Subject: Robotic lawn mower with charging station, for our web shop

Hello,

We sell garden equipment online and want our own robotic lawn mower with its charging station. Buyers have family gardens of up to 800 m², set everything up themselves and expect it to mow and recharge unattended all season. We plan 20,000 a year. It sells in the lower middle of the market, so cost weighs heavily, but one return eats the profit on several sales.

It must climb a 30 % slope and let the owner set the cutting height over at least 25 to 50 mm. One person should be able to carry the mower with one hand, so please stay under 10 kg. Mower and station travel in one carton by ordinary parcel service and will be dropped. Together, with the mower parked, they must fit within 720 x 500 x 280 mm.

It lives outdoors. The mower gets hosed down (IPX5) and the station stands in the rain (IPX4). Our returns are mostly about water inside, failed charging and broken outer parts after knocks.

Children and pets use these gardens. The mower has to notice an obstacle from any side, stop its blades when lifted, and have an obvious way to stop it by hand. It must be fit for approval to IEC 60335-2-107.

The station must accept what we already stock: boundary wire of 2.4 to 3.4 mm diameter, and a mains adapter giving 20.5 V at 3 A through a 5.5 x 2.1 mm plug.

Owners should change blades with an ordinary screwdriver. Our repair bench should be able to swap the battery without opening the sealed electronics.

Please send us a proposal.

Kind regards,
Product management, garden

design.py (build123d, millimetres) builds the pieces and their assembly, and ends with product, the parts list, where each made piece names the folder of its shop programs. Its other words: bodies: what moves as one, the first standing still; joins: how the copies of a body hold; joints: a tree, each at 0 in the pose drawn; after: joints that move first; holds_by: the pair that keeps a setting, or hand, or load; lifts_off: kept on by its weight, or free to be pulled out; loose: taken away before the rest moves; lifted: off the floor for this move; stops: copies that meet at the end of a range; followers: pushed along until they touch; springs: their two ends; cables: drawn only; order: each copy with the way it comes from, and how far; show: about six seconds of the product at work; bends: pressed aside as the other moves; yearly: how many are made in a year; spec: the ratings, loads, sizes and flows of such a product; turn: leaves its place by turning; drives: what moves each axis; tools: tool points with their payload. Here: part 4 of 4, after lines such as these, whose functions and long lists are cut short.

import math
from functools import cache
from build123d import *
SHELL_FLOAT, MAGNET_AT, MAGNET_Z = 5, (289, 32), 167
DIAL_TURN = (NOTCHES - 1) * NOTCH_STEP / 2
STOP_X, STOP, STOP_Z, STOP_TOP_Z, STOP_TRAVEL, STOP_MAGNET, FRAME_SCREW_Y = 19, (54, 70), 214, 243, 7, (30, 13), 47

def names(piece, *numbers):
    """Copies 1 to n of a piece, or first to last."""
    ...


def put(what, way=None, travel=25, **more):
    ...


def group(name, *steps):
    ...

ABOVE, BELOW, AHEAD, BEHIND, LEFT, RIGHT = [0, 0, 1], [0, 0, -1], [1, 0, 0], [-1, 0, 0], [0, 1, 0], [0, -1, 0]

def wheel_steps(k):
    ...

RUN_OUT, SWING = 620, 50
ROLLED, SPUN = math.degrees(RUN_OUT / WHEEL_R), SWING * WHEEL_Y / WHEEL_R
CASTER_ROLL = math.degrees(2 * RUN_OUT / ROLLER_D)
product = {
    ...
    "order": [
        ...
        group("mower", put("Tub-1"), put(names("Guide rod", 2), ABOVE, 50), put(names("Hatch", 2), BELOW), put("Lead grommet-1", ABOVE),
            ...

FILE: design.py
              put("@cup", ABOVE, 145), put("Upper tie-1", in_place="tied"),
              put("Front board-1", ABOVE), put(names("Front board screw", 2), ABOVE), put("Main board-1", ABOVE), put(names("Main board screw", 4), ABOVE), put("Main seal-1", ABOVE),
              group("lid", put("Lid-1"), put("Breather-1", ABOVE), put(names("Rain stud", 2), ABOVE), put(names("Rain lug", 2), BELOW), put(names("Rain nut", 2), BELOW),
                    put("Panel board-1", BELOW, 60), put(names("Panel board screw", 4), BELOW, 60),
                    put("Keypad film-1", ABOVE), put("Stop spring-1", ABOVE), group("button", put("Stop button-1"), put("Stop magnet-1", BELOW)), put("@button", ABOVE, 40),
                    put("Stop frame-1", ABOVE, 45), put(names("Frame screw", 2), ABOVE)),
              put("@lid", ABOVE, 80), put(names("Lid screw", 14), ABOVE),
              put("Dial seal-1", ABOVE), put("Detent spring-1", ABOVE), put("Detent ball-1", ABOVE), put("Dial-1", ABOVE), put("Dial screw-1", ABOVE), put("Dial cap-1", ABOVE),
              put("Handle-1", path=[[0, 0, -2], [-60, 0, 0]]), put(names("Handle screw", 4), BELOW, 75),
              group("pack", put("Battery-1"), put(names("Battery pad", 2), ABOVE)), put("@pack", BELOW, 85),
              group("comb", put("Comb-1"), put("Bay gasket-1", ABOVE)), put("@comb", BELOW), put(names("Comb screw", 6), BELOW, 45),
              put("Guard-1", BELOW, 60), put(names("Guard screw", 4), BELOW, 80),
              group("disc", put("Disc-1"), put(names("Blade nut", 3), ABOVE), put(names("Blade", 3), BELOW), put(names("Blade screw", 3), BELOW)),
              put("@disc", BELOW, 35), put(names("Disc screw", 3), BELOW, 45),
              put(names("Front arm", 2), BELOW), put(names("Arm screw", 4), BELOW, 50),
              *wheel_steps(1), *wheel_steps(2),
              group("shell", group("top", put("Top cover-1"), group("bezel", put("Bezel-1"), put(names("Bump magnet", 2), BELOW)), put("@bezel", ABOVE, 80), put(names("Bezel screw", 6), BELOW)),
                    put("Skirt-1"), put("@top", ABOVE, 125), put("Rear flap-1", ABOVE, 30), put(names("Shell screw", 12), BELOW),
                    *(step for k in range(1, 5) for step in (group(f"post {k}", put(f"Post spring-{k}"), put(f"Post boot-{k}", ABOVE, 35), put(f"Post head-{k}", ABOVE), put(f"Post stay-{k}", BELOW, 65)),
                                                             put(f"@post {k}", BELOW, 130)))),
              put("@shell", ABOVE, 200), put(names("Post screw", 4), BELOW, 130),
              put(names("Post cap", 2), BELOW, 75), put(names("Post cap", 3, 4), BELOW, 15)),
        put("@mower", BEHIND, RUN_OUT)],
    "show": [
        {"move": {"height dial": -DIAL_TURN}, "seconds": 0.8},
        {"move": {"travel.slide": RUN_OUT, "right drive": -ROLLED, "left drive": -ROLLED, "caster swivel.turn": 180, "caster roll": CASTER_ROLL}, "seconds": 1.8},
        {"move": {"travel.turn": SWING, "right drive": SPUN - ROLLED, "left drive": -SPUN - ROLLED, "caster swivel.turn": 90, "caster roll": 1.4 * CASTER_ROLL, "disc": 1440, "height dial": DIAL_TURN}, "seconds": 1.2},
        {"move": {"travel.turn": 0, "right drive": -ROLLED, "left drive": -ROLLED, "caster swivel.turn": -90, "caster roll": 1.8 * CASTER_ROLL, "disc": 2880, "height dial": 0}, "seconds": 1},
        {"move": {"travel.slide": 0, "right drive": 0, "left drive": 0, "caster swivel.turn": 0, "caster roll": 2.8 * CASTER_ROLL, "disc": 3600}, "seconds": 1.6},
        {"move": {"shell float": -SHELL_FLOAT, "stop": -STOP_TRAVEL}, "seconds": 0.3}, {"move": {"shell float": 0, "stop": 0}, "seconds": 0.3}],
    "spec": {
        "grams": 8200 + 1430,
        "volts": 18, "watts": 100, "ip": 45,
        "loads": [{"on": "Handle-1", "newtons": 80, "way": BEHIND, "at": [-134, 0, 106]}, {"joint": "right drive", "newton_metres": 3}, {"joint": "left drive", "newton_metres": 3}]}}
